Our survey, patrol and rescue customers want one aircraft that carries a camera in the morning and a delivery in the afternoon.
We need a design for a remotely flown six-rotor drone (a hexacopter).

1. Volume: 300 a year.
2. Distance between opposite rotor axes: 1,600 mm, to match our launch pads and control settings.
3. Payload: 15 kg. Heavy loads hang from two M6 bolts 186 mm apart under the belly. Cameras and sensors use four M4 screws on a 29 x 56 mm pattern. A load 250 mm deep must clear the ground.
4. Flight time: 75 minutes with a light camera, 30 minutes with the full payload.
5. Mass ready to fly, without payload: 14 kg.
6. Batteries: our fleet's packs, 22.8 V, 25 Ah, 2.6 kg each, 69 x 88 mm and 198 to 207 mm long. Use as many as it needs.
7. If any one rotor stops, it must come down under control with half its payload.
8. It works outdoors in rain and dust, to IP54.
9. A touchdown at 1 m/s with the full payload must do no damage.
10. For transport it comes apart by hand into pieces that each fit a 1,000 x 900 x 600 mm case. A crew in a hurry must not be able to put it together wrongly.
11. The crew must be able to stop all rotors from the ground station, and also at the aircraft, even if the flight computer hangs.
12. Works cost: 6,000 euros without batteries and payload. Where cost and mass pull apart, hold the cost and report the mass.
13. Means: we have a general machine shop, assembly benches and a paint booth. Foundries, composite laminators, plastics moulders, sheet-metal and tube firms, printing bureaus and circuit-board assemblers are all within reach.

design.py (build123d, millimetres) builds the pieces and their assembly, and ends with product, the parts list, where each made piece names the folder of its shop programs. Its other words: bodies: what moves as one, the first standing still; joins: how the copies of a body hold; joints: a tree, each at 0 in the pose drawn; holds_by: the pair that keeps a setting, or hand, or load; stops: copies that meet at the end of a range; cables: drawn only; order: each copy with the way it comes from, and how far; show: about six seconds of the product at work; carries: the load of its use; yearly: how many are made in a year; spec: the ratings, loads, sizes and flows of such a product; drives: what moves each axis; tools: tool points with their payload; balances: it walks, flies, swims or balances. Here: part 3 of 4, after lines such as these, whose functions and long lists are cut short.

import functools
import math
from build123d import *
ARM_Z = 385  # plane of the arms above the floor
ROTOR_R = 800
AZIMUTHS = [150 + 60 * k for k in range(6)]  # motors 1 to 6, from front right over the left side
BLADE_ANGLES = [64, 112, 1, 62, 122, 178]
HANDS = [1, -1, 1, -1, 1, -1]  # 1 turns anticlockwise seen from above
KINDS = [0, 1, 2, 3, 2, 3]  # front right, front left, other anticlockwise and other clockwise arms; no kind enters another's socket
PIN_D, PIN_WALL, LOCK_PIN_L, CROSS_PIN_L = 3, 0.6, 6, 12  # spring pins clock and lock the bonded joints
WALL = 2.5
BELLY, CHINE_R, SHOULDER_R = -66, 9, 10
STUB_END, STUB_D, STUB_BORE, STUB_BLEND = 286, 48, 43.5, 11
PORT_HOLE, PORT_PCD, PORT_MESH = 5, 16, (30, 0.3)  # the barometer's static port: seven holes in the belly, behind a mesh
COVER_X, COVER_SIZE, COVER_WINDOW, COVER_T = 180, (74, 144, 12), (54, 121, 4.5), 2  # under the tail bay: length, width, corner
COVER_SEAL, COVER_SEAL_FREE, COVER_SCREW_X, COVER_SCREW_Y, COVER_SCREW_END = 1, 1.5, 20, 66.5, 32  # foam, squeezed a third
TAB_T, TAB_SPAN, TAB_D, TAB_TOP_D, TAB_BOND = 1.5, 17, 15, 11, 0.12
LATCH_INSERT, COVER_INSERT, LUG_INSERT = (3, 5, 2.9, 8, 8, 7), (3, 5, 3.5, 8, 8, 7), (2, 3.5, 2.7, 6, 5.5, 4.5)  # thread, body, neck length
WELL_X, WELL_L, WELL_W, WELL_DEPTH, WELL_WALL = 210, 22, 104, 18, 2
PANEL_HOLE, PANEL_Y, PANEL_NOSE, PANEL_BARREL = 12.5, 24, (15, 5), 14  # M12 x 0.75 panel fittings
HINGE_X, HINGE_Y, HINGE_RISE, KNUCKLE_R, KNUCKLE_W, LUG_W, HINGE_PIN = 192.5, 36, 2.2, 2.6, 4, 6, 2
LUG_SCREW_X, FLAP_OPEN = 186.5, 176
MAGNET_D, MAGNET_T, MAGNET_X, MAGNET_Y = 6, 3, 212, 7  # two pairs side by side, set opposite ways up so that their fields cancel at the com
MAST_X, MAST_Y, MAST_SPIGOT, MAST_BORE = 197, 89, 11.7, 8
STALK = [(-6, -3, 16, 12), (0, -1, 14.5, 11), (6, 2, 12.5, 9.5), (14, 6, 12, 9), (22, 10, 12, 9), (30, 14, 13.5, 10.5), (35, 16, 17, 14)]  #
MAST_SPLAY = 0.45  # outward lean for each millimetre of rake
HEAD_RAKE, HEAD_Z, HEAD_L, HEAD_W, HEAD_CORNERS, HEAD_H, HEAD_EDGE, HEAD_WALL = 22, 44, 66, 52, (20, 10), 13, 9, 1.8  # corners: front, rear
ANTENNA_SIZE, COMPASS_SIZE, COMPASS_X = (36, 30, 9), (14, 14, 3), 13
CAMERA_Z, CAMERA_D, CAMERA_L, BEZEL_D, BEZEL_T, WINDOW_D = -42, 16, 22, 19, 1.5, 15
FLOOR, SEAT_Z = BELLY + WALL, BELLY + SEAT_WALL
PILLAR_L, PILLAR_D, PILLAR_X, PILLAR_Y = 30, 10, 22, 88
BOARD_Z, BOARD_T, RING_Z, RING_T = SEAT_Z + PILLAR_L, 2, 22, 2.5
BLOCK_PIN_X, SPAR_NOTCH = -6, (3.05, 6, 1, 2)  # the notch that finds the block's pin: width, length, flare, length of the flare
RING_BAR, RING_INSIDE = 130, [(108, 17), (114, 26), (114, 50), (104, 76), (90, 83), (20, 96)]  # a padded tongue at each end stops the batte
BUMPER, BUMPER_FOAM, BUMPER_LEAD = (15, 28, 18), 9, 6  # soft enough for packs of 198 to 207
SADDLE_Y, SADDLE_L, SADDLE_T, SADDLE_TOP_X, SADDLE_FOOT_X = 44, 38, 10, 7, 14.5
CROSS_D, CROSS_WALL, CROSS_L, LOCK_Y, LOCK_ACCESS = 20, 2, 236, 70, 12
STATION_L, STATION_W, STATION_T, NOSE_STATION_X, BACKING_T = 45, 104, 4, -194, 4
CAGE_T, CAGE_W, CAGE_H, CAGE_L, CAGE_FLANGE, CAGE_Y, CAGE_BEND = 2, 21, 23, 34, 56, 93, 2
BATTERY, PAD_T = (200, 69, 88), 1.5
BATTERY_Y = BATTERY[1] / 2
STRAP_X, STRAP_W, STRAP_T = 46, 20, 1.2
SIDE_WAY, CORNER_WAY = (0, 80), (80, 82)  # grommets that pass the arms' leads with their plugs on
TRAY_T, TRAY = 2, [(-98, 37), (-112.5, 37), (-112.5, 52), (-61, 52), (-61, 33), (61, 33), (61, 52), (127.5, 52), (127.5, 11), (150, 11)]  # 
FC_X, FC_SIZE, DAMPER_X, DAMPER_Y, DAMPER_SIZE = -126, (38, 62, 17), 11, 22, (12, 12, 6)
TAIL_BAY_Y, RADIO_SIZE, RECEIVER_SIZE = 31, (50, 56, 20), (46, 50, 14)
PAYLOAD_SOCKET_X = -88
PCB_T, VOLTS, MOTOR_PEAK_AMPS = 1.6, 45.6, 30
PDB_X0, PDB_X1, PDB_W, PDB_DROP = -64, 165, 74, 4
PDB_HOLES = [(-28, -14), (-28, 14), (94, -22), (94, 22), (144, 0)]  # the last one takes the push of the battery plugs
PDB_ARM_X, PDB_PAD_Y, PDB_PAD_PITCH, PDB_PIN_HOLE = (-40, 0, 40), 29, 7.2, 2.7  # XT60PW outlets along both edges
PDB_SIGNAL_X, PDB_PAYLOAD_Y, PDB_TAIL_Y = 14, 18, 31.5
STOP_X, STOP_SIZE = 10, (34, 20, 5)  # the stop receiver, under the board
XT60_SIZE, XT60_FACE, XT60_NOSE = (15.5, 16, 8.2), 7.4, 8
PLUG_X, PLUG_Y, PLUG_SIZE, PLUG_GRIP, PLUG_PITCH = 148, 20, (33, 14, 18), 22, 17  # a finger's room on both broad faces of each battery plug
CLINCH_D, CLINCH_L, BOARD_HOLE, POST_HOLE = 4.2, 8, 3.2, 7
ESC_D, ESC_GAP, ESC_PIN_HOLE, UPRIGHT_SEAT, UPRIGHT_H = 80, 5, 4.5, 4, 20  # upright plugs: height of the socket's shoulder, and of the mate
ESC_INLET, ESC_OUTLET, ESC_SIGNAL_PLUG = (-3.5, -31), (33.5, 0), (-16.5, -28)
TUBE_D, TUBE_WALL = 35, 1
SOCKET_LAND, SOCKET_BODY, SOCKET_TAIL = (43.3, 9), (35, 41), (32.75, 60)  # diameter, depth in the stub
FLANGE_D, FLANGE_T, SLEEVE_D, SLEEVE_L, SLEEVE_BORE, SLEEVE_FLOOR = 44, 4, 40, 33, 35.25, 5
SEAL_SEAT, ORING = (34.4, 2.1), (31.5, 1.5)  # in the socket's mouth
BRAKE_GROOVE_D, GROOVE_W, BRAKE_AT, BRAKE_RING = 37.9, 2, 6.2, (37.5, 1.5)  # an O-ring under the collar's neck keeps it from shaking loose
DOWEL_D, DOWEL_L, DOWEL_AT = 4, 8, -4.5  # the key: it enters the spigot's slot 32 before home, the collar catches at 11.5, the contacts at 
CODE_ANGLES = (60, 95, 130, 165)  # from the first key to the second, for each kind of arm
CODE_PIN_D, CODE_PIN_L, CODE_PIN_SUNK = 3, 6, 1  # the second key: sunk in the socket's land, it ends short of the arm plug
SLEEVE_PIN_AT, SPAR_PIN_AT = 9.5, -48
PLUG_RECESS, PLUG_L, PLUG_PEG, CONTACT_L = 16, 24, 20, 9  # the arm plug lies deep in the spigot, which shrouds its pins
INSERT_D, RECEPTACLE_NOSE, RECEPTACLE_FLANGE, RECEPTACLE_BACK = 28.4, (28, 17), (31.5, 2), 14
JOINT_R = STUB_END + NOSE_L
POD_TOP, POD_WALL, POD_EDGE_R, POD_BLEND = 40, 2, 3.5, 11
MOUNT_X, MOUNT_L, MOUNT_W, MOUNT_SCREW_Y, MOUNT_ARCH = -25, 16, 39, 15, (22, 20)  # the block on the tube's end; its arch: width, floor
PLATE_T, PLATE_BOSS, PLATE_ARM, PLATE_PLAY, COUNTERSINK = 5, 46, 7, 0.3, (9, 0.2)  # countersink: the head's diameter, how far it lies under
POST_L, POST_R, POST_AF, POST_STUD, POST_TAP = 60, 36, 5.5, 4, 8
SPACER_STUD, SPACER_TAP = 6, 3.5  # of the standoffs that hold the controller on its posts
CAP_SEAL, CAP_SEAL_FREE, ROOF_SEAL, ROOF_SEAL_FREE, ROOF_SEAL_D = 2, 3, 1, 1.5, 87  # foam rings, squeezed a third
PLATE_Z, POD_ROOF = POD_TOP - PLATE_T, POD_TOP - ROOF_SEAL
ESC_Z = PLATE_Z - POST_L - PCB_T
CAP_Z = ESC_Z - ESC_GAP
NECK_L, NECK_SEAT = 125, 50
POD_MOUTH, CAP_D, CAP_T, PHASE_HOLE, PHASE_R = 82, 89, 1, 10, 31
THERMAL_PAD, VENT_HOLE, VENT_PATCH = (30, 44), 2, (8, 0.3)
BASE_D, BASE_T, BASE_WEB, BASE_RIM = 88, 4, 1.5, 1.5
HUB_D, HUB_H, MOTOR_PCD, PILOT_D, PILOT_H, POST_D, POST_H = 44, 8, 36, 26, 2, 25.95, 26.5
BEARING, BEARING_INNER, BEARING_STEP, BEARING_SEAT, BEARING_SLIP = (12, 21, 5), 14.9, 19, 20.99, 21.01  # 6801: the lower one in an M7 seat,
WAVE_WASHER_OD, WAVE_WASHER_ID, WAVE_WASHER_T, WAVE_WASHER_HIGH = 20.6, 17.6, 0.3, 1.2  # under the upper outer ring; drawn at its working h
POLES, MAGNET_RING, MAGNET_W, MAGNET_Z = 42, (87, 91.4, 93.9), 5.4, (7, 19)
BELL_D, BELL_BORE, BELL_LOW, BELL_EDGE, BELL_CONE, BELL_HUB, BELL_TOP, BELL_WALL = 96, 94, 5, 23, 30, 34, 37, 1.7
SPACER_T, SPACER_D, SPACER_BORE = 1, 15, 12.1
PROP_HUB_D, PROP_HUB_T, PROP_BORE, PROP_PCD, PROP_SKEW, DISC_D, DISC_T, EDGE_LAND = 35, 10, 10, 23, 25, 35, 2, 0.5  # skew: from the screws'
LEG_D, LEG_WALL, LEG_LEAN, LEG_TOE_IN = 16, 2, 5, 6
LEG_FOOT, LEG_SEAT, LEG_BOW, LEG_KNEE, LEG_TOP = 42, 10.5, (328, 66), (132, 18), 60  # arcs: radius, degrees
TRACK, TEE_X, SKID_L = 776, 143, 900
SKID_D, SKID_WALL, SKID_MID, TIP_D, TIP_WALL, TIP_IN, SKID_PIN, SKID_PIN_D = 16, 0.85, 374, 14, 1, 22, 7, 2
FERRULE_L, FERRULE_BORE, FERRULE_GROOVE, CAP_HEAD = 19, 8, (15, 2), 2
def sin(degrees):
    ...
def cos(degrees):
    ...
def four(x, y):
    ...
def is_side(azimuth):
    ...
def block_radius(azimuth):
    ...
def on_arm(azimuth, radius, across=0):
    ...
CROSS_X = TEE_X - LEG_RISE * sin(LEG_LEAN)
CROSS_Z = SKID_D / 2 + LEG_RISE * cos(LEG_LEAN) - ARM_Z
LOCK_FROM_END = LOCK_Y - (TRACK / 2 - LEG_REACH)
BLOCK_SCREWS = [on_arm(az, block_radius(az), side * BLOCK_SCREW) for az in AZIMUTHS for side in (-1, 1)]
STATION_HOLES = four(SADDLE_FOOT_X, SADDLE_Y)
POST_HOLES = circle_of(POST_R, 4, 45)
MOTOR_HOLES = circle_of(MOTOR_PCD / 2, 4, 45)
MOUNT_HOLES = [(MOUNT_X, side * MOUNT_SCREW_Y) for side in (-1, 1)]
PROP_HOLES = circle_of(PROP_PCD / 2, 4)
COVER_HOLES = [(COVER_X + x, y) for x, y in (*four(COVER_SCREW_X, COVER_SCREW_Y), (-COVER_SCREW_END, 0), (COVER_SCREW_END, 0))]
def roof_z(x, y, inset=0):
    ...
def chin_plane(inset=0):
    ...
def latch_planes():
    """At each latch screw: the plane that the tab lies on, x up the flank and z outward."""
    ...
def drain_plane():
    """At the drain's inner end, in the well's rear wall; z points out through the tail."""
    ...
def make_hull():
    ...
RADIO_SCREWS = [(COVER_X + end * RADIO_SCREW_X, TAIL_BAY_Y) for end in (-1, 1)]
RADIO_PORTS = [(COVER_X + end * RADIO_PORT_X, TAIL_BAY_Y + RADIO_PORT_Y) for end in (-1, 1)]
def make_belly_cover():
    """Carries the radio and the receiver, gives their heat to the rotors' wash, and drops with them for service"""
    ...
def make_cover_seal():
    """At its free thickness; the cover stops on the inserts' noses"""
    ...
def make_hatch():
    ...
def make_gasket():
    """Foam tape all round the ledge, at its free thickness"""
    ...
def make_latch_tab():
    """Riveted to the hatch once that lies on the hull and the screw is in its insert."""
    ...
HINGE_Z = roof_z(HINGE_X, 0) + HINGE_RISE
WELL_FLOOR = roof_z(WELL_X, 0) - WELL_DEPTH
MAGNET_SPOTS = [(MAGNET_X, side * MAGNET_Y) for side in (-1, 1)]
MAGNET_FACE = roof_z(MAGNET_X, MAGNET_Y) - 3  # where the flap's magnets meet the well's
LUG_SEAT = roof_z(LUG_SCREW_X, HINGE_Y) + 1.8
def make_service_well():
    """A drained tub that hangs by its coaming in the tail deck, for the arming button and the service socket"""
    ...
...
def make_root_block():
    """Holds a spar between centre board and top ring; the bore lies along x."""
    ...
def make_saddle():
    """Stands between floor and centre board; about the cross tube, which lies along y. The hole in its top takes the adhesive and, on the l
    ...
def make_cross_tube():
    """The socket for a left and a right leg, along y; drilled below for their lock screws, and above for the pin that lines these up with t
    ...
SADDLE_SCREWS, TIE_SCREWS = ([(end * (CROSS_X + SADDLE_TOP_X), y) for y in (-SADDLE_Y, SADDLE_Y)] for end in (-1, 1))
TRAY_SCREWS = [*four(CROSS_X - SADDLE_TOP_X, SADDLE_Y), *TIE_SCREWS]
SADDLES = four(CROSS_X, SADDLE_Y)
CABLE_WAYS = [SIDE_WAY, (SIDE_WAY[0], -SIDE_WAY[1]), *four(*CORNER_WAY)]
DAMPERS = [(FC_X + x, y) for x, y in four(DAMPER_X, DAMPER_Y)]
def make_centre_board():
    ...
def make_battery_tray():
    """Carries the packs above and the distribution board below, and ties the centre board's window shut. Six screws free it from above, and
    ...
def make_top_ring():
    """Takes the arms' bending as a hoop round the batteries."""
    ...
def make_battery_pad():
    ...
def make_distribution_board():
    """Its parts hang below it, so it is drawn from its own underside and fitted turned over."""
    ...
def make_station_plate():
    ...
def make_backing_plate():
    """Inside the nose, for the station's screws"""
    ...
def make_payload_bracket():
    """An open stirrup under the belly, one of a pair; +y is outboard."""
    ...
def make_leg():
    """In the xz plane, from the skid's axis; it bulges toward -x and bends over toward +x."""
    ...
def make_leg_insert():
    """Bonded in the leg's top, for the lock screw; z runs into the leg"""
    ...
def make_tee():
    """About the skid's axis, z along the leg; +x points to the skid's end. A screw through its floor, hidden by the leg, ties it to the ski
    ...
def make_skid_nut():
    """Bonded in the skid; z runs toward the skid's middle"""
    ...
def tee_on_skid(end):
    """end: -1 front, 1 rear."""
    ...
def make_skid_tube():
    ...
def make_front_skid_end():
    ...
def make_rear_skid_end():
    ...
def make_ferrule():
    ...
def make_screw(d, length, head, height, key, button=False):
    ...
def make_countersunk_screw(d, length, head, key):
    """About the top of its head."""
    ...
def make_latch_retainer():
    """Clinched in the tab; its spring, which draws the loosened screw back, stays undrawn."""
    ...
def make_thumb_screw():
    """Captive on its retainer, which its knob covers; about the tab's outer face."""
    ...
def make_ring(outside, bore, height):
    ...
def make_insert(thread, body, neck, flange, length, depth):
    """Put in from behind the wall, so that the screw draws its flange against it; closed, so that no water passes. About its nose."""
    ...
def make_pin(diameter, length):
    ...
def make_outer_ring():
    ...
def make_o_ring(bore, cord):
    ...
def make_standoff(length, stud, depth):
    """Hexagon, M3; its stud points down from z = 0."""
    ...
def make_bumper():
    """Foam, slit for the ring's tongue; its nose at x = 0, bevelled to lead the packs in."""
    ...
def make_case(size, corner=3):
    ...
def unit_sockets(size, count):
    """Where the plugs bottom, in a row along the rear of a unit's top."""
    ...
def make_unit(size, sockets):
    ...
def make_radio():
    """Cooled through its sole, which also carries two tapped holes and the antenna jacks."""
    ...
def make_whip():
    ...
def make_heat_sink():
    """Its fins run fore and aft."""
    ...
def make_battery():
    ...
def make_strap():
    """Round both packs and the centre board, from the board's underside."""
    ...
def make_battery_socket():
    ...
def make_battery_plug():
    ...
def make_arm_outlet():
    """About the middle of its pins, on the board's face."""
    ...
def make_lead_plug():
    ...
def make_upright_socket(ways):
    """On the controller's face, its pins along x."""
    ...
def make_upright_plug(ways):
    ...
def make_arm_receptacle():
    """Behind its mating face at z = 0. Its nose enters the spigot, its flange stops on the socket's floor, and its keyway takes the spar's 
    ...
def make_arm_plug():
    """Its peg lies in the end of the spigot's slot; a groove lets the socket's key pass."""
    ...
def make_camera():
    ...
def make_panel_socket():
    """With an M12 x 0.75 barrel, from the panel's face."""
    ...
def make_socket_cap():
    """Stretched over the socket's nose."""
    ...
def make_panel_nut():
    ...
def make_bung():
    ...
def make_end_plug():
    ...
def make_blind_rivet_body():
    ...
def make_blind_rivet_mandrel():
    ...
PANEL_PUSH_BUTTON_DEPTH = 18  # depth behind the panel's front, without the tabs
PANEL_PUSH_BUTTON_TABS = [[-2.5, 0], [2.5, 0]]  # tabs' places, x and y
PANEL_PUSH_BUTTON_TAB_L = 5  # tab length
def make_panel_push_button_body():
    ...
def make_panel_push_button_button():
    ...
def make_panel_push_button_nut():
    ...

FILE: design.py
RUBBER_GROMMET_HOLE = 10  # hole in the panel
RUBBER_GROMMET_T = 1.5  # panel thickness
RUBBER_GROMMET_BORE = 7  # bore, for the cable
RUBBER_GROMMET_OD = 14  # flange diameter
RUBBER_GROMMET_F = 2  # flange thickness, each side
RUBBER_GROMMET_H = 5.5  # height over all
RUBBER_GROMMET_SKIN = 0  # skin that closes the bore at the outer face, 0 if open


def make_rubber_grommet_grommet():
    with BuildPart() as grommet:
        with Locations((0, 0, RUBBER_GROMMET_F / 2), (0, 0, -RUBBER_GROMMET_T - RUBBER_GROMMET_F / 2)):
            Cylinder(RUBBER_GROMMET_OD / 2, RUBBER_GROMMET_F)
        fillet(grommet.edges(), 0.4 * RUBBER_GROMMET_F)
        with Locations((0, 0, -RUBBER_GROMMET_T / 2)):
            Cylinder(RUBBER_GROMMET_HOLE / 2, RUBBER_GROMMET_T)  # the groove that the panel sits in
        with Locations((0, 0, RUBBER_GROMMET_F - RUBBER_GROMMET_SKIN)):
            Cylinder(RUBBER_GROMMET_BORE / 2, RUBBER_GROMMET_H - RUBBER_GROMMET_SKIN, align=(Align.CENTER, Align.CENTER, Align.MAX), mode=Mode.SUBTRACT)
        rims = grommet.edges().filter_by(GeomType.CIRCLE).filter_by(lambda e: abs(e.radius - RUBBER_GROMMET_BORE / 2) < 0.01).sort_by(Axis.Z)
        fillet(rims[:1] if RUBBER_GROMMET_SKIN else rims, 0.2 * RUBBER_GROMMET_F)
    return grommet.part


BOARD_GROMMET_HOLE = 25  # hole in the panel
BOARD_GROMMET_T = 2  # panel thickness
BOARD_GROMMET_BORE = 19  # bore, for the cable
BOARD_GROMMET_OD = 31  # flange diameter
BOARD_GROMMET_F = 2  # flange thickness, each side
BOARD_GROMMET_H = 6  # height over all
BOARD_GROMMET_SKIN = 0  # skin that closes the bore at the outer face, 0 if open


def make_board_grommet_grommet():
    with BuildPart() as grommet:
        with Locations((0, 0, BOARD_GROMMET_F / 2), (0, 0, -BOARD_GROMMET_T - BOARD_GROMMET_F / 2)):
            Cylinder(BOARD_GROMMET_OD / 2, BOARD_GROMMET_F)
        fillet(grommet.edges(), 0.4 * BOARD_GROMMET_F)
        with Locations((0, 0, -BOARD_GROMMET_T / 2)):
            Cylinder(BOARD_GROMMET_HOLE / 2, BOARD_GROMMET_T)  # the groove that the panel sits in
        with Locations((0, 0, BOARD_GROMMET_F - BOARD_GROMMET_SKIN)):
            Cylinder(BOARD_GROMMET_BORE / 2, BOARD_GROMMET_H - BOARD_GROMMET_SKIN, align=(Align.CENTER, Align.CENTER, Align.MAX), mode=Mode.SUBTRACT)
        rims = grommet.edges().filter_by(GeomType.CIRCLE).filter_by(lambda e: abs(e.radius - BOARD_GROMMET_BORE / 2) < 0.01).sort_by(Axis.Z)
        fillet(rims[:1] if BOARD_GROMMET_SKIN else rims, 0.2 * BOARD_GROMMET_F)
    return grommet.part


SKID_PIN_WALL = 0.4  # wall thickness
SPRING_PIN_CHAMFER = 0.45  # length of the tapered ends
SPRING_PIN_SLOT = 0.24  # slot width, fitted


def make_spring_pin(diameter, wall, length):
    with BuildPart() as pin:
        with Locations((0, 0, -length / 2)):
            Cylinder(diameter / 2, length)
            chamfer(pin.edges().filter_by(GeomType.CIRCLE), SPRING_PIN_CHAMFER, 0.5 * wall)
            Cylinder(diameter / 2 - wall, length, mode=Mode.SUBTRACT)
        with Locations((0, -diameter / 2, -length / 2)):
            Box(SPRING_PIN_SLOT, diameter, length, mode=Mode.SUBTRACT)
    return pin.part


def wave_edge(radius):
    wave = (WAVE_WASHER_HIGH - WAVE_WASHER_T) / 2
    return Edge.make_spline([(radius * cos(turn), radius * sin(turn), wave + wave * cos(3 * turn)) for turn in range(0, 360, 10)], periodic=True)


def make_wave_washer():
    with BuildPart() as washer:
        sheet = Face.make_surface_from_curves(wave_edge(WAVE_WASHER_ID / 2), wave_edge(WAVE_WASHER_OD / 2))  # the waved underside
        extrude(sheet, amount=WAVE_WASHER_T, dir=(0, 0, 1))
    return washer.part


BONDED_SEAL_ID = 4.5  # inside of the rubber lip
BONDED_SEAL_OD = 7  # outside
BONDED_SEAL_T = 1  # thickness of the steel ring
BONDED_SEAL_WEB = 5.6  # inside of the steel ring
BONDED_SEAL_LIP = 0.15  # the lip stands out by this on each side, free


def make_bonded_seal_ring():
    with BuildPart() as ring:
        with BuildSketch():
            Circle(BONDED_SEAL_OD / 2)
            Circle(BONDED_SEAL_WEB / 2, mode=Mode.SUBTRACT)
        extrude(amount=BONDED_SEAL_T)
    return ring.part


def make_bonded_seal_lip():
    r, w = BONDED_SEAL_ID / 2, BONDED_SEAL_WEB / 2 - 0.01
    with BuildPart() as lip:
        with BuildSketch(Plane.XZ):  # highest near the bore, sloping to the steel
            Polygon((r, 0.3 * BONDED_SEAL_T), (r + 0.25 * (w - r), -BONDED_SEAL_LIP), (r + 0.5 * (w - r), -BONDED_SEAL_LIP), (w, 0), (w, BONDED_SEAL_T), (r + 0.5 * (w - r), BONDED_SEAL_T + BONDED_SEAL_LIP), (r + 0.25 * (w - r), BONDED_SEAL_T + BONDED_SEAL_LIP), (r, 0.7 * BONDED_SEAL_T), align=None)
        revolve(axis=Axis.Z)
    return lip.part


# ================================================================ Where the pieces go

AIRFRAME = Pos(0, 0, ARM_Z)
FLIP = Rot(180, 0, 0)
SIDES = ENDS = (-1, 1)  # left and right; front and rear
ROTORS = range(6)
PDB_FACE = BOARD_Z - PDB_DROP  # the board's upper face; its parts hang below
PDB_UNDER = PDB_FACE - PCB_T
LOCK_SEAT = CROSS_Z - CROSS_D / 2
TRAY_TOP = BOARD_TOP + TRAY_T
BATTERY_Z = TRAY_TOP + PAD_T
FC_Z = BOARD_TOP + DAMPER_SIZE[2]
COVER_TOP = BELLY - COVER_SEAL
COVER_UNDER = COVER_TOP - COVER_T
FC_AT, RADIO_AT, RECEIVER_AT = Vector(FC_X, 0, FC_Z), Vector(COVER_X, TAIL_BAY_Y, COVER_TOP), Vector(COVER_X, -TAIL_BAY_Y, COVER_TOP)
ESC_TOP = ESC_Z + PCB_T


def at(x, y, z):
    return AIRFRAME * Pos(x, y, z)


def along_arm(k, radius):
    """z out along arm k, x down."""
    return AIRFRAME * Rot(0, 0, AZIMUTHS[k]) * Pos(radius, 0, 0) * Rot(0, 90, 0)


def coupling(k, radius):
    """As along_arm, but half a turn round for a clockwise arm."""
    return along_arm(k, radius) * Rot(0, 0, 90 - 90 * HANDS[k])


def in_pod(k, z=0, x=0, y=0):
    return AIRFRAME * Rot(0, 0, AZIMUTHS[k]) * Pos(ROTOR_R + x, y, z)


def on_rotor(k, z=0, x=0, y=0):
    return at(*on_arm(AZIMUTHS[k], ROTOR_R), POD_TOP + z) * Rot(0, 0, BLADE_ANGLES[k] - HANDS[k] * PROP_SKEW) * Pos(x, y, 0)


def propeller_place(k):
    return on_rotor(k, BELL_TOP + PROP_HUB_T / 2) * Rot(0, 0, HANDS[k] * PROP_SKEW)


def on_skid(side):
    return Pos(0, side * TRACK / 2, SKID_D / 2) * Rot(side * LEG_TOE_IN, 0, 0)


def along_skid(side, end, x):
    return on_skid(side) * Pos(end * x, 0, 0) * Rot(0, end * 90, 0)


def leg_place(side, end):
    return Pos(end * TEE_X, side * TRACK / 2, SKID_D / 2) * Rot(0, -end * LEG_LEAN, 0) * Rot(0, 0, -side * 90)


def leg_top(side, end):
    """z into the leg from its upper end."""
    return at(end * CROSS_X, side * (LOCK_Y - LOCK_FROM_END), CROSS_Z) * Rot(-side * 90, 0, 0) * Rot(0, 0, 90)


def head_place(side, z=0, x=0):
    return at(MAST_X + HEAD_AT.X + x, side * (MAST_Y + HEAD_AT.Y), MAST_Z + HEAD_AT.Z + z)


LATCHES = [AIRFRAME * seat.offset(TAB_BOND).location for seat in latch_planes()]
CHIN_PLACE = AIRFRAME * chin_plane().location
WELL_FITTINGS = [at(WELL_X, side * PANEL_Y, WELL_FLOOR) for side in SIDES]
PAYLOAD_FITTING = at(PAYLOAD_SOCKET_X, 0, BELLY) * FLIP
OUTLETS = [at(x, side * PDB_PAD_Y, PDB_UNDER) * FLIP * Rot(0, 0, 90 + 90 * side) for side in SIDES for x in PDB_ARM_X]
BATTERY_SOCKETS = [at(PLUG_X, side * PLUG_Y, PDB_FACE) * Rot(0, 0, 90 - 90 * side) for side in SIDES]  # plus lies ahead on the right, behind on the left
NOSE_SEATS, TAIL_SEATS = ([at(centre + x, y, BELLY - STATION_T) * FLIP for x, y in STATION_HOLES] for centre in (NOSE_STATION_X, CROSS_X))
FLOOR_SEATS = [at(x - CROSS_X, y, BELLY) * FLIP for x, y in STATION_HOLES]
BRACKET_SEATS = [at(*spot, BELLY - CAGE_T) * FLIP for spot in four(PILLAR_X, PILLAR_Y)]
BELLY_SEATS = [*NOSE_SEATS, *TAIL_SEATS, *FLOOR_SEATS, *BRACKET_SEATS]  # a bonded seal lies under each of these screws
ON_SEAL = Pos(0, 0, BONDED_SEAL_T)
KEY_SEATS = [coupling(k, STUB_END + DOWEL_AT) * Rot(-90, 0, 0) * Pos(0, 0, SOCKET_LAND[0] / 2 - DOWEL_L) for k in ROTORS]
CODE_SEATS = [coupling(k, STUB_END + DOWEL_AT) * Rot(0, 0, CODE_ANGLES[KINDS[k]]) * Rot(-90, 0, 0) * Pos(0, 0, SOCKET_LAND[0] / 2 - CODE_PIN_SUNK - CODE_PIN_L) for k in ROTORS]
SPAR_PINS = [coupling(k, STUB_END + SPAR_PIN_AT) * Rot(0, 90, 0) * Pos(0, 0, TUBE_D / 2) for k in ROTORS]
SLEEVE_PINS = [coupling(k, JOINT_R + SLEEVE_PIN_AT) * Rot(-90, 0, 0) * Pos(0, 0, SLEEVE_D / 2 - 0.1) for k in ROTORS]
INLETS, PHASE_OUTLETS = [in_pod(k, ESC_TOP, *ESC_INLET) for k in ROTORS], [in_pod(k, ESC_TOP, *ESC_OUTLET) * Rot(0, 0, 90) for k in ROTORS]
PANEL_SOCKETS = [(WELL_FITTINGS[1], WELL_WALL), (PAYLOAD_FITTING, WALL)]  # service and payload: place, wall
DRAIN_PLACE = AIRFRAME * drain_plane().location
BEARING_Z = (-PILOT_H, POST_H - BEARING[2])
HINGE_PIN_L = 14

if __name__ == "__main__":
    pod, arm_tube, collar, code_pin = make_pod(), make_arm_tube(), make_collar(), make_pin(CODE_PIN_D, CODE_PIN_L)
    sockets = make_front_right_socket(), make_front_left_socket(), make_anticlockwise_socket(), make_clockwise_socket()
    spigots = make_front_right_spigot(), make_front_left_spigot(), make_anticlockwise_spigot(), make_clockwise_spigot()
    side_spar, corner_spar, root_block, saddle, cross_tube = make_side_spar(), make_corner_spar(), make_root_block(), make_saddle(), make_cross_tube()
    motor_base, bell, shaft, stator, winding, magnet_ring = make_motor_base(), make_bell(), make_shaft(), make_stator(), make_winding(), make_magnet_ring()
    anticlockwise, clockwise, clamp_disc = make_anticlockwise_propeller(), make_clockwise_propeller(), make_clamp_disc()
    motor_block, motor_plate, pod_cap, speed_controller, skid_nut = make_motor_block(), make_motor_plate(), make_pod_cap(), make_speed_controller(), make_skid_nut()

    leg, tee, skid_tube, front_end, rear_end, ferrule, end_plug = make_leg(), make_tee(), make_skid_tube(), make_front_skid_end(), make_rear_skid_end(), make_ferrule(), make_end_plug()
    latch_tab, radome, station_plate, payload_bracket = make_latch_tab(), make_radome(), make_station_plate(), make_payload_bracket()
    outer_ring, inner_ring, spacer, retainer = make_outer_ring(), make_ring(BEARING_INNER, BEARING[0], BEARING[2]), make_ring(SPACER_D, SPACER_BORE, SPACER_T), make_ring(15, 5.3, 1)
    o_ring, brake_ring, arm_plug, arm_receptacle, dowel = make_o_ring(*ORING), make_o_ring(*BRAKE_RING), make_arm_plug(), make_arm_receptacle(), make_pin(DOWEL_D, DOWEL_L)
    post, board_spacer, wave_washer = make_standoff(POST_L, POST_STUD, POST_TAP), make_standoff(ESC_GAP, SPACER_STUD, SPACER_TAP), make_wave_washer()
    inlet, supply_plug, phase_outlet, phase_plug = make_upright_socket(2), make_upright_plug(2), make_upright_socket(3), make_upright_plug(3)
    thermal_pad, pillar, clinch = make_case((*THERMAL_PAD, ESC_GAP)), make_ring(PILLAR_D, 4, PILLAR_L), make_ring(CLINCH_D, 3, CLINCH_L)
    battery, strap, battery_socket, battery_plug, damper = make_battery(), make_strap(), make_battery_socket(), make_battery_plug(), make_case(DAMPER_SIZE, 1)
    antenna, magnet, hinge_pin, panel_nut, socket_cap, whip = make_case(ANTENNA_SIZE), make_pin(MAGNET_D, MAGNET_T), make_pin(HINGE_PIN, HINGE_PIN_L), make_panel_nut(), make_socket_cap(), make_whip()
    skid_pin, lock_pin, cross_pin = make_spring_pin(SKID_PIN_D, SKID_PIN_WALL, SKID_D), make_spring_pin(PIN_D, PIN_WALL, LOCK_PIN_L), make_spring_pin(PIN_D, PIN_WALL, CROSS_PIN_L)
    latch_insert, cover_insert, lug_insert = make_insert(*LATCH_INSERT), make_insert(*COVER_INSERT), make_insert(*LUG_INSERT)
    latch_retainer, thumb_screw, rivet, mandrel = make_latch_retainer(), make_thumb_screw(), make_blind_rivet_body(), make_blind_rivet_mandrel()
    panel_socket, grommet, board_grommet, leg_insert, bung = make_panel_socket(), make_rubber_grommet_grommet(), make_board_grommet_grommet(), make_leg_insert(), make_bung()
    sleeve, bumper, outlet, lead_plug, seal_ring, seal_lip = make_bearing_sleeve(), make_bumper(), make_arm_outlet(), make_lead_plug(), make_bonded_seal_ring(), make_bonded_seal_lip()
    cap_seal, roof_seal, vent = make_ring(CAP_D, POD_MOUTH + 1, CAP_SEAL_FREE), make_ring(ROOF_SEAL_D, POD_MOUTH, ROOF_SEAL_FREE), make_pin(*VENT_PATCH)
    cap_m3x4, cap_m3x10, cap_m3x20 = (make_screw(3, length, 5.5, 3, 2.5) for length in (4, 10, 20))
    cap_m2x5, cap_m4x12, sunk_m4x12 = make_screw(2, 5, 3.8, 2, 1.5), make_screw(4, 12, 7, 4, 3), make_countersunk_screw(4, 12, COUNTERSINK[0], 2.5)
    button_m3x6 = make_screw(3, 6, 5.7, 1.65, 2, True)
    button_m4x8, button_m4x10, button_m4x12, button_m4x16 = (make_screw(4, length, 7.6, 2.2, 2.5, True) for length in (8, 10, 12, 16))
    button_m5x10, button_m5x12 = (make_screw(5, length, 9.5, 2.75, 3, True) for length in (10, 12))

    assembly = Compound(children=[
        AIRFRAME * make_hull(),  # Hull-1
        AIRFRAME * make_hatch(),  # Hatch-1
        AIRFRAME * make_gasket(),  # Hatch gasket-1
        *[seat * latch_tab for seat in LATCHES],  # Latch tab
        *[seat * Pos(TAB_SPAN, 0, TAB_T) * rivet for seat in LATCHES],  # Tab rivet
        *[seat * Pos(TAB_SPAN, 0, TAB_T) * mandrel for seat in LATCHES],  # Rivet mandrel
        *[seat * latch_insert for seat in LATCHES],  # Latch insert
        *[seat * Pos(0, 0, TAB_T) * latch_retainer for seat in LATCHES],  # Latch retainer
        *[seat * Pos(0, 0, TAB_T) * thumb_screw for seat in LATCHES],  # Latch screw
        CHIN_PLACE * make_camera(),  # Nose camera-1
        CHIN_PLACE * make_pin(WINDOW_D, BEZEL_T),  # Camera window-1
        AIRFRAME * make_service_well(),  # Service well-1
        DRAIN_PLACE * make_drain(),  # Drain-1
        AIRFRAME * make_tail_flap(),  # Tail flap-1
        at(HINGE_X, -HINGE_Y, HINGE_Z) * make_left_lug(),  # Left lug-1
        at(HINGE_X, HINGE_Y, HINGE_Z) * make_right_lug(),  # Right lug-1
        *[at(LUG_SCREW_X, side * HINGE_Y, roof_z(LUG_SCREW_X, HINGE_Y) - 0.3) * lug_insert for side in SIDES],  # Lug insert
        *[at(LUG_SCREW_X, side * HINGE_Y, LUG_SEAT) * cap_m2x5 for side in SIDES],  # Lug screw
        *[at(HINGE_X, side * HINGE_Y + HINGE_PIN_L / 2, HINGE_Z) * Rot(90, 0, 0) * hinge_pin for side in SIDES],  # Hinge pin
        *[at(*spot, z) * magnet for z in (MAGNET_FACE - 0.2 - MAGNET_T, MAGNET_FACE) for spot in MAGNET_SPOTS],  # Flap magnet
        WELL_FITTINGS[0] * make_panel_push_button_body(),  # Arming switch-1
        WELL_FITTINGS[0] * make_panel_push_button_button(),  # Arming button-1
        WELL_FITTINGS[0] * make_panel_push_button_nut(),  # Switch nut-1
        *[seat * panel_socket for seat, _ in PANEL_SOCKETS],  # Panel socket
        *[seat * socket_cap for seat, _ in PANEL_SOCKETS],  # Socket cap
        *[seat * Pos(0, 0, -wall) * panel_nut for seat, wall in PANEL_SOCKETS],  # Panel nut
        at(MAST_X, -MAST_Y, MAST_Z) * make_left_mast(),  # Left mast-1
        at(MAST_X, MAST_Y, MAST_Z) * make_right_mast(),  # Right mast-1
        *[head_place(side) * radome for side in SIDES],  # Radome
        *[head_place(side, HEAD_FLOOR + ANTENNA_LIFT) * antenna for side in SIDES],  # Antenna
        head_place(-1, HEAD_FLOOR, COMPASS_X) * make_case(COMPASS_SIZE, 1),  # Compass-1
        at(0, 0, FLOOR) * make_pin(*PORT_MESH),  # Port mesh-1

        at(0, 0, BOARD_Z) * make_centre_board(),  # Centre board-1
        *[at(*spot, BOARD_TOP) * board_grommet for spot in CABLE_WAYS],  # Board grommet
        at(0, 0, RING_Z) * make_top_ring(),  # Top ring-1
        *[at(end * (RING_INSIDE[0][0] - BUMPER_FOAM), 0, RING_Z + RING_T / 2) * Rot(0, 0, 90 - 90 * end) * bumper for end in ENDS],  # Battery bumper
        *[at(*on_arm(az, block_radius(az)), 0) * Rot(0, 0, az) * root_block for az in AZIMUTHS],  # Root block
        *[at(*on_arm(az, block_radius(az) + BLOCK_PIN_X), RING_Z) * lock_pin for az in AZIMUTHS],  # Block pin
        *[at(*spot, BOARD_Z) * FLIP * cap_m3x10 for spot in BLOCK_SCREWS],  # Block screw
        *[at(*spot, RING_Z + RING_T) * cap_m3x10 for spot in BLOCK_SCREWS],  # Ring screw
        *[at(*spot, CROSS_Z) * saddle for spot in SADDLES],  # Saddle
        *[at(*spot, BOARD_TOP) * button_m4x8 for spot in SADDLE_SCREWS],  # Saddle screw
        *[at(end * CROSS_X, 0, CROSS_Z) * cross_tube for end in ENDS],  # Cross tube
        *[at(end * CROSS_X, -SADDLE_Y, BOARD_Z) * cross_pin for end in ENDS],  # Cross pin
        *[at(*spot, SEAT_Z) * pillar for spot in four(PILLAR_X, PILLAR_Y)],  # Pillar
        *[at(*spot, BOARD_TOP) * button_m4x10 for spot in four(PILLAR_X, PILLAR_Y)],  # Pillar screw
        *[at(0, side * CAGE_Y, BELLY) * Rot(0, 0, 90 - 90 * side) * payload_bracket for side in SIDES],  # Payload bracket
        *[seat * ON_SEAL * button_m4x12 for seat in BRACKET_SEATS],  # Bracket screw
        *[at(x, 0, BELLY - STATION_T) * station_plate for x in (NOSE_STATION_X, CROSS_X)],  # Station plate
        at(NOSE_STATION_X, 0, FLOOR) * make_backing_plate(),  # Backing plate-1
        *[seat * ON_SEAL * button_m4x12 for seat in NOSE_SEATS],  # Nose station screw
        *[seat * ON_SEAL * button_m4x16 for seat in TAIL_SEATS],  # Tail station screw
        *[seat * ON_SEAL * button_m4x10 for seat in FLOOR_SEATS],  # Floor screw
        *[seat * seal_ring for seat in BELLY_SEATS],  # Seal ring
        *[seat * seal_lip for seat in BELLY_SEATS],  # Seal lip

        at(0, 0, BOARD_TOP) * make_battery_tray(),  # Battery tray-1
        *[at(*spot, TRAY_TOP) * button_m4x10 for spot in TRAY_SCREWS],  # Tray screw
        at(0, 0, PDB_FACE) * FLIP * make_distribution_board(),  # Distribution board-1
        at(STOP_X, 0, PDB_UNDER) * FLIP * make_case(STOP_SIZE),  # Stop receiver-1
        *[at(*spot, TRAY_TOP) * FLIP * clinch for spot in PDB_HOLES],  # Board standoff
        *[at(*spot, PDB_UNDER) * FLIP * button_m3x6 for spot in PDB_HOLES],  # Board screw
        *[seat * outlet for seat in OUTLETS],  # Arm outlet
        *[seat * lead_plug for seat in OUTLETS],  # Lead plug
        *[seat * battery_socket for seat in BATTERY_SOCKETS],  # Battery socket
        *[seat * Pos(0, 0, PLUG_SIZE[2]) * battery_plug for seat in BATTERY_SOCKETS],  # Battery plug
        at(0, 0, TRAY_TOP) * make_battery_pad(),  # Battery pad-1
        *[at(0, side * BATTERY_Y, BATTERY_Z) * battery for side in SIDES],  # Battery
        *[at(end * STRAP_X, 0, BOARD_Z) * strap for end in ENDS],  # Battery strap
        at(*FC_AT) * make_unit(FC_SIZE, 5),  # Flight controller-1
        *[at(*spot, BOARD_TOP) * damper for spot in DAMPERS],  # Damper

        at(0, 0, COVER_UNDER) * make_belly_cover(),  # Belly cover-1
        at(0, 0, COVER_TOP) * make_cover_seal(),  # Cover seal-1
        *[at(*spot, COVER_TOP) * FLIP * cover_insert for spot in COVER_HOLES],  # Cover insert
        *[at(*spot, COVER_UNDER) * FLIP * button_m3x6 for spot in COVER_HOLES],  # Cover screw
        at(COVER_X, 0, COVER_UNDER) * make_heat_sink(),  # Heat sink-1
        at(*RADIO_AT) * make_radio(),  # Radio-1
        *[at(*spot, COVER_UNDER) * FLIP * button_m3x6 for spot in RADIO_SCREWS],  # Radio screw
        *[at(*spot, COVER_UNDER) * whip for spot in RADIO_PORTS],  # Radio antenna
        at(*RECEIVER_AT) * make_unit(RECEIVER_SIZE, 4),  # Positioning receiver-1

        *[along_arm(k, SPAR_END - SIDE_SPAR_L) * side_spar for k in ROTORS if is_side(AZIMUTHS[k])],  # Side spar
        *[along_arm(k, SPAR_END - CORNER_SPAR_L) * corner_spar for k in ROTORS if not is_side(AZIMUTHS[k])],  # Corner spar
        coupling(0, STUB_END) * sockets[0],  # Front right socket-1
        coupling(1, STUB_END) * sockets[1],  # Front left socket-1
        *[coupling(k, STUB_END) * sockets[2] for k in (2, 4)],  # Anticlockwise socket
        *[coupling(k, STUB_END) * sockets[3] for k in (3, 5)],  # Clockwise socket
        *[seat * lock_pin for seat in SPAR_PINS],  # Spar pin
        *[seat * dowel for seat in KEY_SEATS],  # Arm dowel
        *[seat * code_pin for seat in CODE_SEATS],  # Code pin
        *[coupling(k, STUB_END + RECEPTACLE_Z) * arm_receptacle for k in ROTORS],  # Arm receptacle
        *[coupling(k, STUB_END + CONTACT_Z) * arm_plug for k in ROTORS],  # Arm plug
        coupling(0, JOINT_R) * spigots[0],  # Front right spigot-1
        coupling(1, JOINT_R) * spigots[1],  # Front left spigot-1
        *[coupling(k, JOINT_R) * spigots[2] for k in (2, 4)],  # Anticlockwise spigot
        *[coupling(k, JOINT_R) * spigots[3] for k in (3, 5)],  # Clockwise spigot
        *[seat * lock_pin for seat in SLEEVE_PINS],  # Sleeve pin
        *[along_arm(k, JOINT_R - SEAL_SEAT[1] / 2) * o_ring for k in ROTORS],  # Spigot seal
        *[along_arm(k, JOINT_R + BRAKE_AT) * brake_ring for k in ROTORS],  # Collar brake
        *[along_arm(k, JOINT_R) * collar for k in ROTORS],  # Collar
        *[along_arm(k, JOINT_R + SLEEVE_FLOOR) * arm_tube for k in ROTORS],  # Arm tube
        *[in_pod(k) * pod for k in ROTORS[:2]],  # Front pod
        *[in_pod(k) * pod for k in ROTORS[2:]],  # Pod
        *[in_pod(k, 0, MOUNT_X) * motor_block for k in ROTORS],  # Motor block
        *[in_pod(k, -MOUNT_W / 2, MOUNT_X) * FLIP * lock_pin for k in ROTORS],  # Mount pin
        *[in_pod(k, PLATE_Z) * motor_plate for k in ROTORS],  # Motor plate
        *[in_pod(k, POD_TOP - COUNTERSINK[1], *spot) * sunk_m4x12 for k in ROTORS for spot in MOUNT_HOLES],  # Mount screw
        *[in_pod(k, POD_ROOF) * roof_seal for k in ROTORS],  # Roof seal
        *[in_pod(k, PLATE_Z, *spot) * FLIP * cap_m4x12 for k in ROTORS for spot in MOTOR_HOLES],  # Motor screw
        *[in_pod(k, PLATE_Z, *spot) * FLIP * post for k in ROTORS for spot in POST_HOLES],  # Controller post
        *[in_pod(k, ESC_Z) * speed_controller for k in ROTORS],  # Speed controller
        *[seat * inlet for seat in INLETS],  # Controller inlet
        *[seat * supply_plug for seat in INLETS],  # Supply plug
        *[seat * phase_outlet for seat in PHASE_OUTLETS],  # Phase outlet
        *[seat * phase_plug for seat in PHASE_OUTLETS],  # Phase plug
        *[in_pod(k, ESC_Z, *spot) * FLIP * board_spacer for k in ROTORS for spot in POST_HOLES],  # Controller spacer
        *[in_pod(k, CAP_Z, THERMAL_PAD[0] / 2) * thermal_pad for k in ROTORS],  # Thermal pad
        *[in_pod(k, CAP_Z - CAP_T) * pod_cap for k in ROTORS],  # Pod cap
        *[in_pod(k, CAP_Z) * cap_seal for k in ROTORS],  # Cap seal
        *[in_pod(k, CAP_Z, -POST_R) * vent for k in ROTORS],  # Vent patch
        *[in_pod(k, CAP_Z - CAP_T, *spot) * FLIP * cap_m3x4 for k in ROTORS for spot in POST_HOLES],  # Cap screw

        *[in_pod(k, POD_TOP) * motor_base for k in ROTORS],  # Motor base
        *[in_pod(k, POD_TOP + BASE_WEB, PHASE_R) * grommet for k in ROTORS],  # Grommet
        *[in_pod(k, POD_TOP + HUB_H) * stator for k in ROTORS],  # Stator
        *[in_pod(k, POD_TOP + HUB_H) * winding for k in ROTORS],  # Winding
        *[in_pod(k, POD_TOP + z) * outer_ring for k in ROTORS for z in BEARING_Z],  # Bearing outer ring
        *[in_pod(k, POD_TOP + SPRING_FLOOR) * wave_washer for k in ROTORS],  # Wave washer
        *[on_rotor(k, z) * inner_ring for k in ROTORS for z in BEARING_Z],  # Bearing inner ring
        *[on_rotor(k, SLEEVE_SPAN[0]) * sleeve for k in ROTORS],  # Bearing sleeve
        *[on_rotor(k) * bell for k in ROTORS],  # Bell
        *[on_rotor(k, MAGNET_Z[0]) * magnet_ring for k in ROTORS],  # Magnet ring
        *[on_rotor(k) * shaft for k in ROTORS],  # Motor shaft
        *[on_rotor(k, POST_H) * spacer for k in ROTORS],  # Shaft spacer
        *[on_rotor(k, -PILOT_H - 1) * retainer for k in ROTORS],  # Retainer
        *[on_rotor(k, -PILOT_H - 1) * FLIP * button_m5x10 for k in ROTORS],  # Retainer screw
        *[propeller_place(k) * anticlockwise for k in ROTORS if HANDS[k] > 0],  # Anticlockwise propeller
        *[propeller_place(k) * clockwise for k in ROTORS if HANDS[k] < 0],  # Clockwise propeller
        *[on_rotor(k, BELL_TOP + PROP_HUB_T) * clamp_disc for k in ROTORS],  # Clamp disc
        *[on_rotor(k, BELL_TOP + PROP_HUB_T + DISC_T, *spot) * cap_m3x20 for k in ROTORS for spot in PROP_HOLES],  # Propeller screw

        *[leg_place(side, end) * leg for side in SIDES for end in ENDS],  # Leg
        *[leg_top(side, end) * leg_insert for side in SIDES for end in ENDS],  # Leg insert
        *[at(end * CROSS_X, side * LOCK_Y, LOCK_SEAT) * FLIP * button_m5x12 for side in SIDES for end in ENDS],  # Leg screw
        *[at(end * CROSS_X, side * LOCK_Y, BELLY) * FLIP * bung for side in SIDES for end in ENDS],  # Belly bung
        *[on_skid(side) * tee_on_skid(end) * tee for side in SIDES for end in ENDS],  # Tee
        *[on_skid(side) * tee_on_skid(end) * Pos(0, 0, LEG_SEAT) * button_m4x12 for side in SIDES for end in ENDS],  # Tee screw
        *[along_skid(side, -end, -TEE_X) * Rot(0, 0, 90 - 90 * end) * skid_nut for side in SIDES for end in ENDS],  # Skid nut
        *[on_skid(side) * skid_tube for side in SIDES],  # Skid tube
        *[along_skid(side, -1, SKID_MID / 2 - TIP_IN) * front_end for side in SIDES],  # Front skid end
        *[on_skid(side) * Pos(SKID_PIN - SKID_MID / 2, -SKID_D / 2, 0) * Rot(90, 0, 0) * skid_pin for side in SIDES],  # Skid pin
        *[along_skid(side, 1, SKID_MID / 2) * ferrule for side in SIDES],  # Ferrule
        *[along_skid(side, 1, SKID_MID / 2 + FERRULE_L) * rear_end for side in SIDES],  # Rear skid end
        *[along_skid(side, end, SKID_L / 2 - CAP_HEAD) * end_plug for side in SIDES for end in ENDS],  # Skid plug
    ])


# ================================================================ Wiring


def point(x, y, z, way):
    return ["frame", [x, y, z + ARM_Z], list(Vector(way).normalized())]


def arm_point(k, radius, across, z, way=(1, 0, 0)):
    return point(*on_arm(AZIMUTHS[k], radius, across), z, (*on_arm(AZIMUTHS[k], *way[:2]), way[2]))


def cable(diameter, colour, *through):
    return {"d": diameter, "finish": f"{colour} rubber", "through": list(through)}


ABOVE, BELOW, AHEAD, ASTERN = (0, 0, 1), (0, 0, -1), (-1, 0, 0), (1, 0, 0)


def pod_point(k, x, y, z, way):
    return arm_point(k, ROTOR_R + x, y, z, way)


def in_coupling(k, radius, across, high, share):
    """The leads of a clockwise arm take half a turn on each side of its coupling."""
    return arm_point(k, radius, *on_arm(share * (90 - 90 * HANDS[k]), across, high))


def arm_cables(k):
    """Supply pair and signal lead from their plugs on the board, through a grommet, to the coupling and on to the controller; then the three phases.
    The loops in the pod let the controller come down 40 mm, which brings its three plugs out of the pod."""
    azimuth, found = AZIMUTHS[k], []
    end, side = (0 if is_side(azimuth) else math.copysign(1, cos(azimuth))), math.copysign(1, sin(azimuth))
    behind, ahead, outlet_x, plug_top = STUB_END + SOCKET_FLOOR - RECEPTACLE_BACK, STUB_END + CONTACT_Z + PLUG_L, PDB_ARM_X[int(end) + 1], ESC_TOP + UPRIGHT_H
    for lane, d, colour, high in ((-1, 3.5, "red", 0), (1, 3.5, "black", 0), (0, 2.5, "white", 8)):
        across, shift = 6 * lane, -side * lane  # shift: along x at the board
        if lane:
            way = [point(outlet_x + shift * PDB_PAD_PITCH / 2, side * (PDB_PAD_Y + XT60_FACE + XT60_SIZE[1]), PDB_UNDER - XT60_SIZE[2] / 2, (0, side, 0))]
        else:
            way = [point(outlet_x - side * PDB_SIGNAL_X, side * y, z, (0, side, 0)) for y, z in ((PDB_W / 2, PDB_UNDER - 2.2), (56, -52))]
        if end:
            way += [point(end * 60 + shift * 2.5, side * (72 - end * shift * 2.5), -46 - high, (end, side * 0.8, 0)),
                    point(end * (CORNER_WAY[0] + high / 3), side * (CORNER_WAY[1] - end * shift * 3.6), BOARD_Z + 1, (end * 0.3, 0, 1)),
                    point(end * 102, side * (77.5 - end * shift * 3.5), high / 2 - 4, (end, -side * 0.1, 0.35))]
        else:
            way += [point(shift * 3.6, side * (SIDE_WAY[1] + high / 3), BOARD_Z + 1, ABOVE), arm_point(k, 102, across, high / 2)]
        found.append(cable(d, colour, *way, *(in_coupling(k, 180 + share * (behind - 180), across, high, share) for share in (0, 0.5, 1))))
        x, y = ESC_POWER_PADS[lane > 0] if lane else ESC_SIGNAL_PLUG
        loop = x + 1 if lane else -11.5
        found.append(cable(d, colour, *(in_coupling(k, ahead + (1 - share) * 140, across, high, share) for share in (1, 0.5, 0)), pod_point(k, MOUNT_X + 4, 0.7 * across, high / 2, ASTERN),
                           pod_point(k, loop, 0.7 * across, 13, ABOVE), pod_point(k, loop, (0.7 * across + y) / 2, 26, (0, -1, 0)), pod_point(k, x, y, 11, BELOW), pod_point(k, x, y, plug_top if lane else ESC_TOP + 4, BELOW)))
    for (x, y), colour, (across, out) in zip(ESC_PHASE_PADS, ("blue", "yellow", "orange"), ((1.6, -0.9), (0, 1.9), (-1.6, -0.9))):
        found.append(cable(2.8, colour, pod_point(k, x, y, plug_top, ABOVE), pod_point(k, 22 + out, 13 + 2 * across, 8 + out, (-1, 0.2, 0.3)), pod_point(k, 9 - 2 * across, 0, 12 + out, (0, -1, 0.2)),
                           pod_point(k, 21 + out, -11 - 2 * across, 17 + out, (1, 0.2, 0.4)), pod_point(k, PHASE_R + out, across, POD_TOP - 3, ABOVE), pod_point(k, PHASE_R + out, across, POD_TOP + HUB_H - 1.6, ABOVE)))
    return found


def battery_cables(side):
    y, top = side * PLUG_Y, PDB_FACE + PLUG_SIZE[2] + PLUG_GRIP
    return [cable(6.5, "red" if end != side else "black", point(BATTERY[0] / 2, y, 48 + 5 * end, ASTERN), *(point(PLUG_X + end * PLUG_PITCH / 2, y, z, BELOW) for z in (top + 8, top))) for end in ENDS]


FC_SOCKETS, RADIO_SOCKETS, RECEIVER_SOCKETS = ([place + spot for spot in unit_sockets(size, count)] for place, size, count in ((FC_AT, FC_SIZE, 5), (RADIO_AT, RADIO_SIZE, 4), (RECEIVER_AT, RECEIVER_SIZE, 4)))


def into_unit(socket):
    """A bow in the tail bay, which lets the belly cover come down 50 mm, and the way into a socket on it."""
    return [point(222, socket.Y, 0, BELOW), point(socket.X, socket.Y, socket.Z + 16, BELOW), point(*socket, BELOW)]


def mast_cable(diameter, colour, side, shift, start, socket):
    """From a point in a head, given from the top of the mast's bore, down to the receiver."""
    x, y = MAST_X + shift, side * MAST_Y
    rake = Vector(STALK[-1][1], side * STALK[-1][1] * MAST_SPLAY, HEAD_Z + HEAD_FLOOR - 1)
    top = Vector(x, y, MAST_Z + 2) + rake
    return cable(diameter, colour, point(*(top + start), -Vector(start)), point(*top, -rake), point(x + 0.3, y, MAST_Z + 1, (-0.2, -0.1 * side, -1)), point(x, y, MAST_Z - 14, BELOW),
                 point(219, (y + socket.Y) / 2, 26, (0.1, -side, -0.4)), *into_unit(socket))


def from_controller(socket, side, lane):
    """Up through the top ring's corner."""
    return [point(*socket, ABOVE), point(-110, side * (31 + 11 * lane), 10, (0, side, 0.6)), point(-110, side * (43 + 7 * lane), 25, (0, side * 0.6, 1)), point(-107 - 2 * lane, side * (64 + 6 * lane), 32, (0.2, side, 0))]


def tail_run(side, lane, start, y):
    """Over the top ring, beside the batteries, to the tail bay."""
    beside = side * (80 + 6 * lane)
    return [*start, point(-88, beside, 31, ASTERN), point(110, beside, 31, ASTERN), point(188, y, 26, (1, -side * 0.3, -0.1))]


def round_the_board(socket):
    """From the flight controller, round the front of the centre board and back over the cross tube."""
    return [point(*socket, ABOVE), point(-132, socket.Y, 8, AHEAD), point(-162, socket.Y, -19, BELOW), point(-144, socket.Y, -38.3, ASTERN), point(-106, socket.Y, -38.3, ASTERN)]

def avionics_cables():
    socket_z, payload_z = PDB_UNDER - 2.2, BELLY + PANEL_BARREL
    tabs, lens = WELL_FLOOR - PANEL_PUSH_BUTTON_DEPTH - PANEL_PUSH_BUTTON_TAB_L + 2, chin_plane(CAMERA_L)
    to_receiver, to_payload, to_board, to_radio, to_service = FC_SOCKETS
    radio_supply, radio_serial, nose_video, payload_video = RADIO_SOCKETS
    compass, left_antenna, receiver_serial, right_antenna = RECEIVER_SOCKETS
    antenna = (2.6, 0, ANTENNA_LIFT - 1)
    return [
        cable(3, "grey", *tail_run(-1, 0, from_controller(to_receiver, -1, 0), receiver_serial.Y - 6), *into_unit(receiver_serial)),
        cable(3, "grey", *tail_run(1, 0, from_controller(to_radio, 1, 0), radio_serial.Y + 6), *into_unit(radio_serial)),
        cable(3, "grey", *tail_run(1, 1, from_controller(to_service, 1, 1), PANEL_Y + 14), point(WELL_X, PANEL_Y, WELL_FLOOR - PANEL_BARREL, ABOVE)),
        cable(2.5, "blue", *tail_run(1, 2, [point(*lens.origin, -lens.z_dir), point(-180, 32, 4, (0.4, 0.7, 1)), point(-134, 68, 31, (1, 0.9, 0))], nose_video.Y + 10), *into_unit(nose_video)),
        cable(4, "grey", *round_the_board(to_board), point(PDB_X0 + 2, 0, socket_z, ASTERN)),  # loom
        cable(3, "grey", *round_the_board(to_payload), point(PAYLOAD_SOCKET_X, -3, payload_z, BELOW)),
        cable(3, "red", point(PDB_X0 + 2, PDB_PAYLOAD_Y, socket_z, AHEAD), point(PAYLOAD_SOCKET_X + 6, 12, -41, (-0.8, -1, 0)), point(PAYLOAD_SOCKET_X - 1, 2.5, payload_z, BELOW)),  # payload supply
        cable(2.5, "blue", point(PAYLOAD_SOCKET_X + 2.5, 0, payload_z, ABOVE), point(-76, 5, -45, (1, 0.6, -0.3)), point(-52, 21, -56, (1, 0.2, 0)), point(46, 24, -56, (1, 0.2, 0)), point(72, 42, -49, (1, 0.8, 0.5)), point(96, 54, -38.5, (1, 0.1, 0)),
              point(140, 54, -38.5, ASTERN), point(184, 50, -5, (0.3, 0, 1)), point(204, payload_video.Y, 16, ASTERN), *into_unit(payload_video)),
        cable(2.5, "red", point(PDB_X1 - 2, PDB_TAIL_Y, socket_z, ASTERN), point(186, 22, -12, (0.2, -0.2, 1)), point(205, radio_supply.Y, 14, ASTERN), *into_unit(radio_supply)),  # with the kill line
        *(cable(1.4, "white", point(PDB_X1 - 2, x / 3 - PDB_TAIL_Y, socket_z, ASTERN), point(184 + x, -PDB_TAIL_Y, -14, (0.3, 0, 1)), point(WELL_X + x, -PANEL_Y, tabs, ABOVE)) for x, _ in PANEL_PUSH_BUTTON_TABS),  # stop line
        mast_cable(2.5, "brown", 1, 0, antenna, right_antenna),  # RG316 coaxial
        mast_cable(2.5, "brown", -1, -1.2, antenna, left_antenna),
        mast_cable(2, "grey", -1, 1.2, (HEAD_RAKE + COMPASS_X - COMPASS_SIZE[0] / 2 - STALK[-1][1] - 1.2, -2, 1), compass),
    ]


# ================================================================ The product


def copies(name, count, block=0):
    """The names of a run of copies; block picks the run of one arm, rotor or side."""
    return [f"{name}-{block * count + n + 1}" for n in range(count)]


def made(folder, material, finish, **more):
    return {"folder": folder, "material": material, "finish": finish, **more}


def bought(name, finish, material, grams, **more):
    return {"bought": name, "finish": finish, "material": material, "grams": grams, **more}


def standard(name, finish="blackened steel"):
    return {"bought": name, "finish": finish}


def thread(male, d, pitch, start, end, x=0, y=0):
    return {"male": male, "d": d, "pitch": pitch, "from": [x, y, start], "to": [x, y, end]}


def put(names, way, travel):
    return {"put": [names] if isinstance(names, str) else names, "from": list(way), "travel": travel}


def put_by(names, *path):
    return {"put": [names] if isinstance(names, str) else names, "path": [list(move) for move in path]}


def axis_of(place, sign=1):
    return tuple(Plane(place).z_dir * sign)


def pod_name(k):
    return f"Front pod-{k + 1}" if k < 2 else f"Pod-{k - 1}"


def spar_name(k):
    side = is_side(AZIMUTHS[k])
    return f"{'Side' if side else 'Corner'} spar-{sum(is_side(az) == side for az in AZIMUTHS[:k + 1])}"


def coupling_name(part, k):
    """The socket or spigot of an arm; arms 3 and 5 are alike, and so are 4 and 6."""
    return f"{('Front right', 'Front left', 'Anticlockwise', 'Clockwise')[KINDS[k]]} {part}-{max(k // 2, 1)}"


def propeller_name(k):
    return f"{'Anticlockwise' if HANDS[k] > 0 else 'Clockwise'} propeller-{k // 2 + 1}"


MASTS, LUGS = ("Left mast-1", "Right mast-1"), ("Left lug-1", "Right lug-1")


def spar_steps(k):
    """The harness hangs on the receptacle; its two plugs pass down the socket and the spar."""
    n, out = k + 1, (*on_arm(AZIMUTHS[k], 1), 0)
    steps = [{"put": [coupling_name("socket", k)]}, put(f"Arm receptacle-{n}", out, 70), put(f"Arm dowel-{n}", axis_of(KEY_SEATS[k]), 12), put(f"Code pin-{n}", axis_of(CODE_SEATS[k]), 12), put(spar_name(k), -Vector(out), 25), put(f"Spar pin-{n}", axis_of(SPAR_PINS[k]), 12)]
    return [{"group": f"spar {n}", "steps": steps}, put(f"@spar {n}", out, 210)]


def arm_steps(k):
    n, out = k + 1, Vector(on_arm(AZIMUTHS[k], 1))
    lower, upper = zip(copies("Bearing outer ring", 2, k), copies("Bearing inner ring", 2, k))
    return [
        {"group": f"rotor {n}", "steps": [{"put": [f"Bell-{n}"]}, put(f"Motor shaft-{n}", ABOVE, 45), put(f"Magnet ring-{n}", BELOW, 25), put(f"Shaft spacer-{n}", BELOW, 35)]},
        {"group": f"motor {n}", "steps": [{"put": [f"Motor base-{n}"]}, put(f"Grommet-{n}", BELOW, 8), put(list(lower), BELOW, 10), put([f"Bearing sleeve-{n}", f"Wave washer-{n}"], ABOVE, 30), put(list(upper), ABOVE, 10),
                                          put([f"Stator-{n}", f"Winding-{n}"], ABOVE, 25), put(f"@rotor {n}", ABOVE, 35), put(f"Retainer-{n}", BELOW, 5), put(f"Retainer screw-{n}", BELOW, 15)]},
        {"group": f"plate {n}", "steps": [{"put": [f"Motor plate-{n}"]}, put(copies("Controller post", 4, k), BELOW, 10)]},
        {"group": f"controller {n}", "steps": [{"put": [f"Speed controller-{n}"]}, put([f"Controller inlet-{n}", f"Phase outlet-{n}"], ABOVE, 8),
                                               put([f"Supply plug-{n}", f"Phase plug-{n}"], ABOVE, 12)]},  # plugged in while it hangs under the pod on its leads
        {"group": f"cap {n}", "steps": [{"put": [f"Pod cap-{n}"]}, put([f"Cap seal-{n}", f"Vent patch-{n}", f"Thermal pad-{n}"], ABOVE, 8)]},
        {"group": f"arm {n}", "steps": [
            {"put": [coupling_name("spigot", k)]}, put(f"Spigot seal-{n}", -out, 55), put(f"Arm plug-{n}", -out, 50), put(f"Collar brake-{n}", out, 30), put(f"Arm tube-{n}", out, 35), put(f"Sleeve pin-{n}", axis_of(SLEEVE_PINS[k]), 12),
            put(f"Collar-{n}", out, ARM_TUBE_L + 30), put(pod_name(k), out, NECK_L), put_by(f"Motor block-{n}", out * 20, (0, 0, 70)), put(f"Mount pin-{n}", BELOW, 25),
            put(f"@plate {n}", ABOVE, 75), put(copies("Mount screw", 2, k), ABOVE, 15), put(f"Roof seal-{n}", ABOVE, 5), put(f"@motor {n}", ABOVE, 15), put(copies("Motor screw", 4, k), BELOW, 80),
            put(f"@controller {n}", BELOW, 30), put(copies("Controller spacer", 4, k), BELOW, 12), put(f"@cap {n}", BELOW, 10), put(copies("Cap screw", 4, k), BELOW, 8)]},
        put(f"@arm {n}", out, 65),
    ]
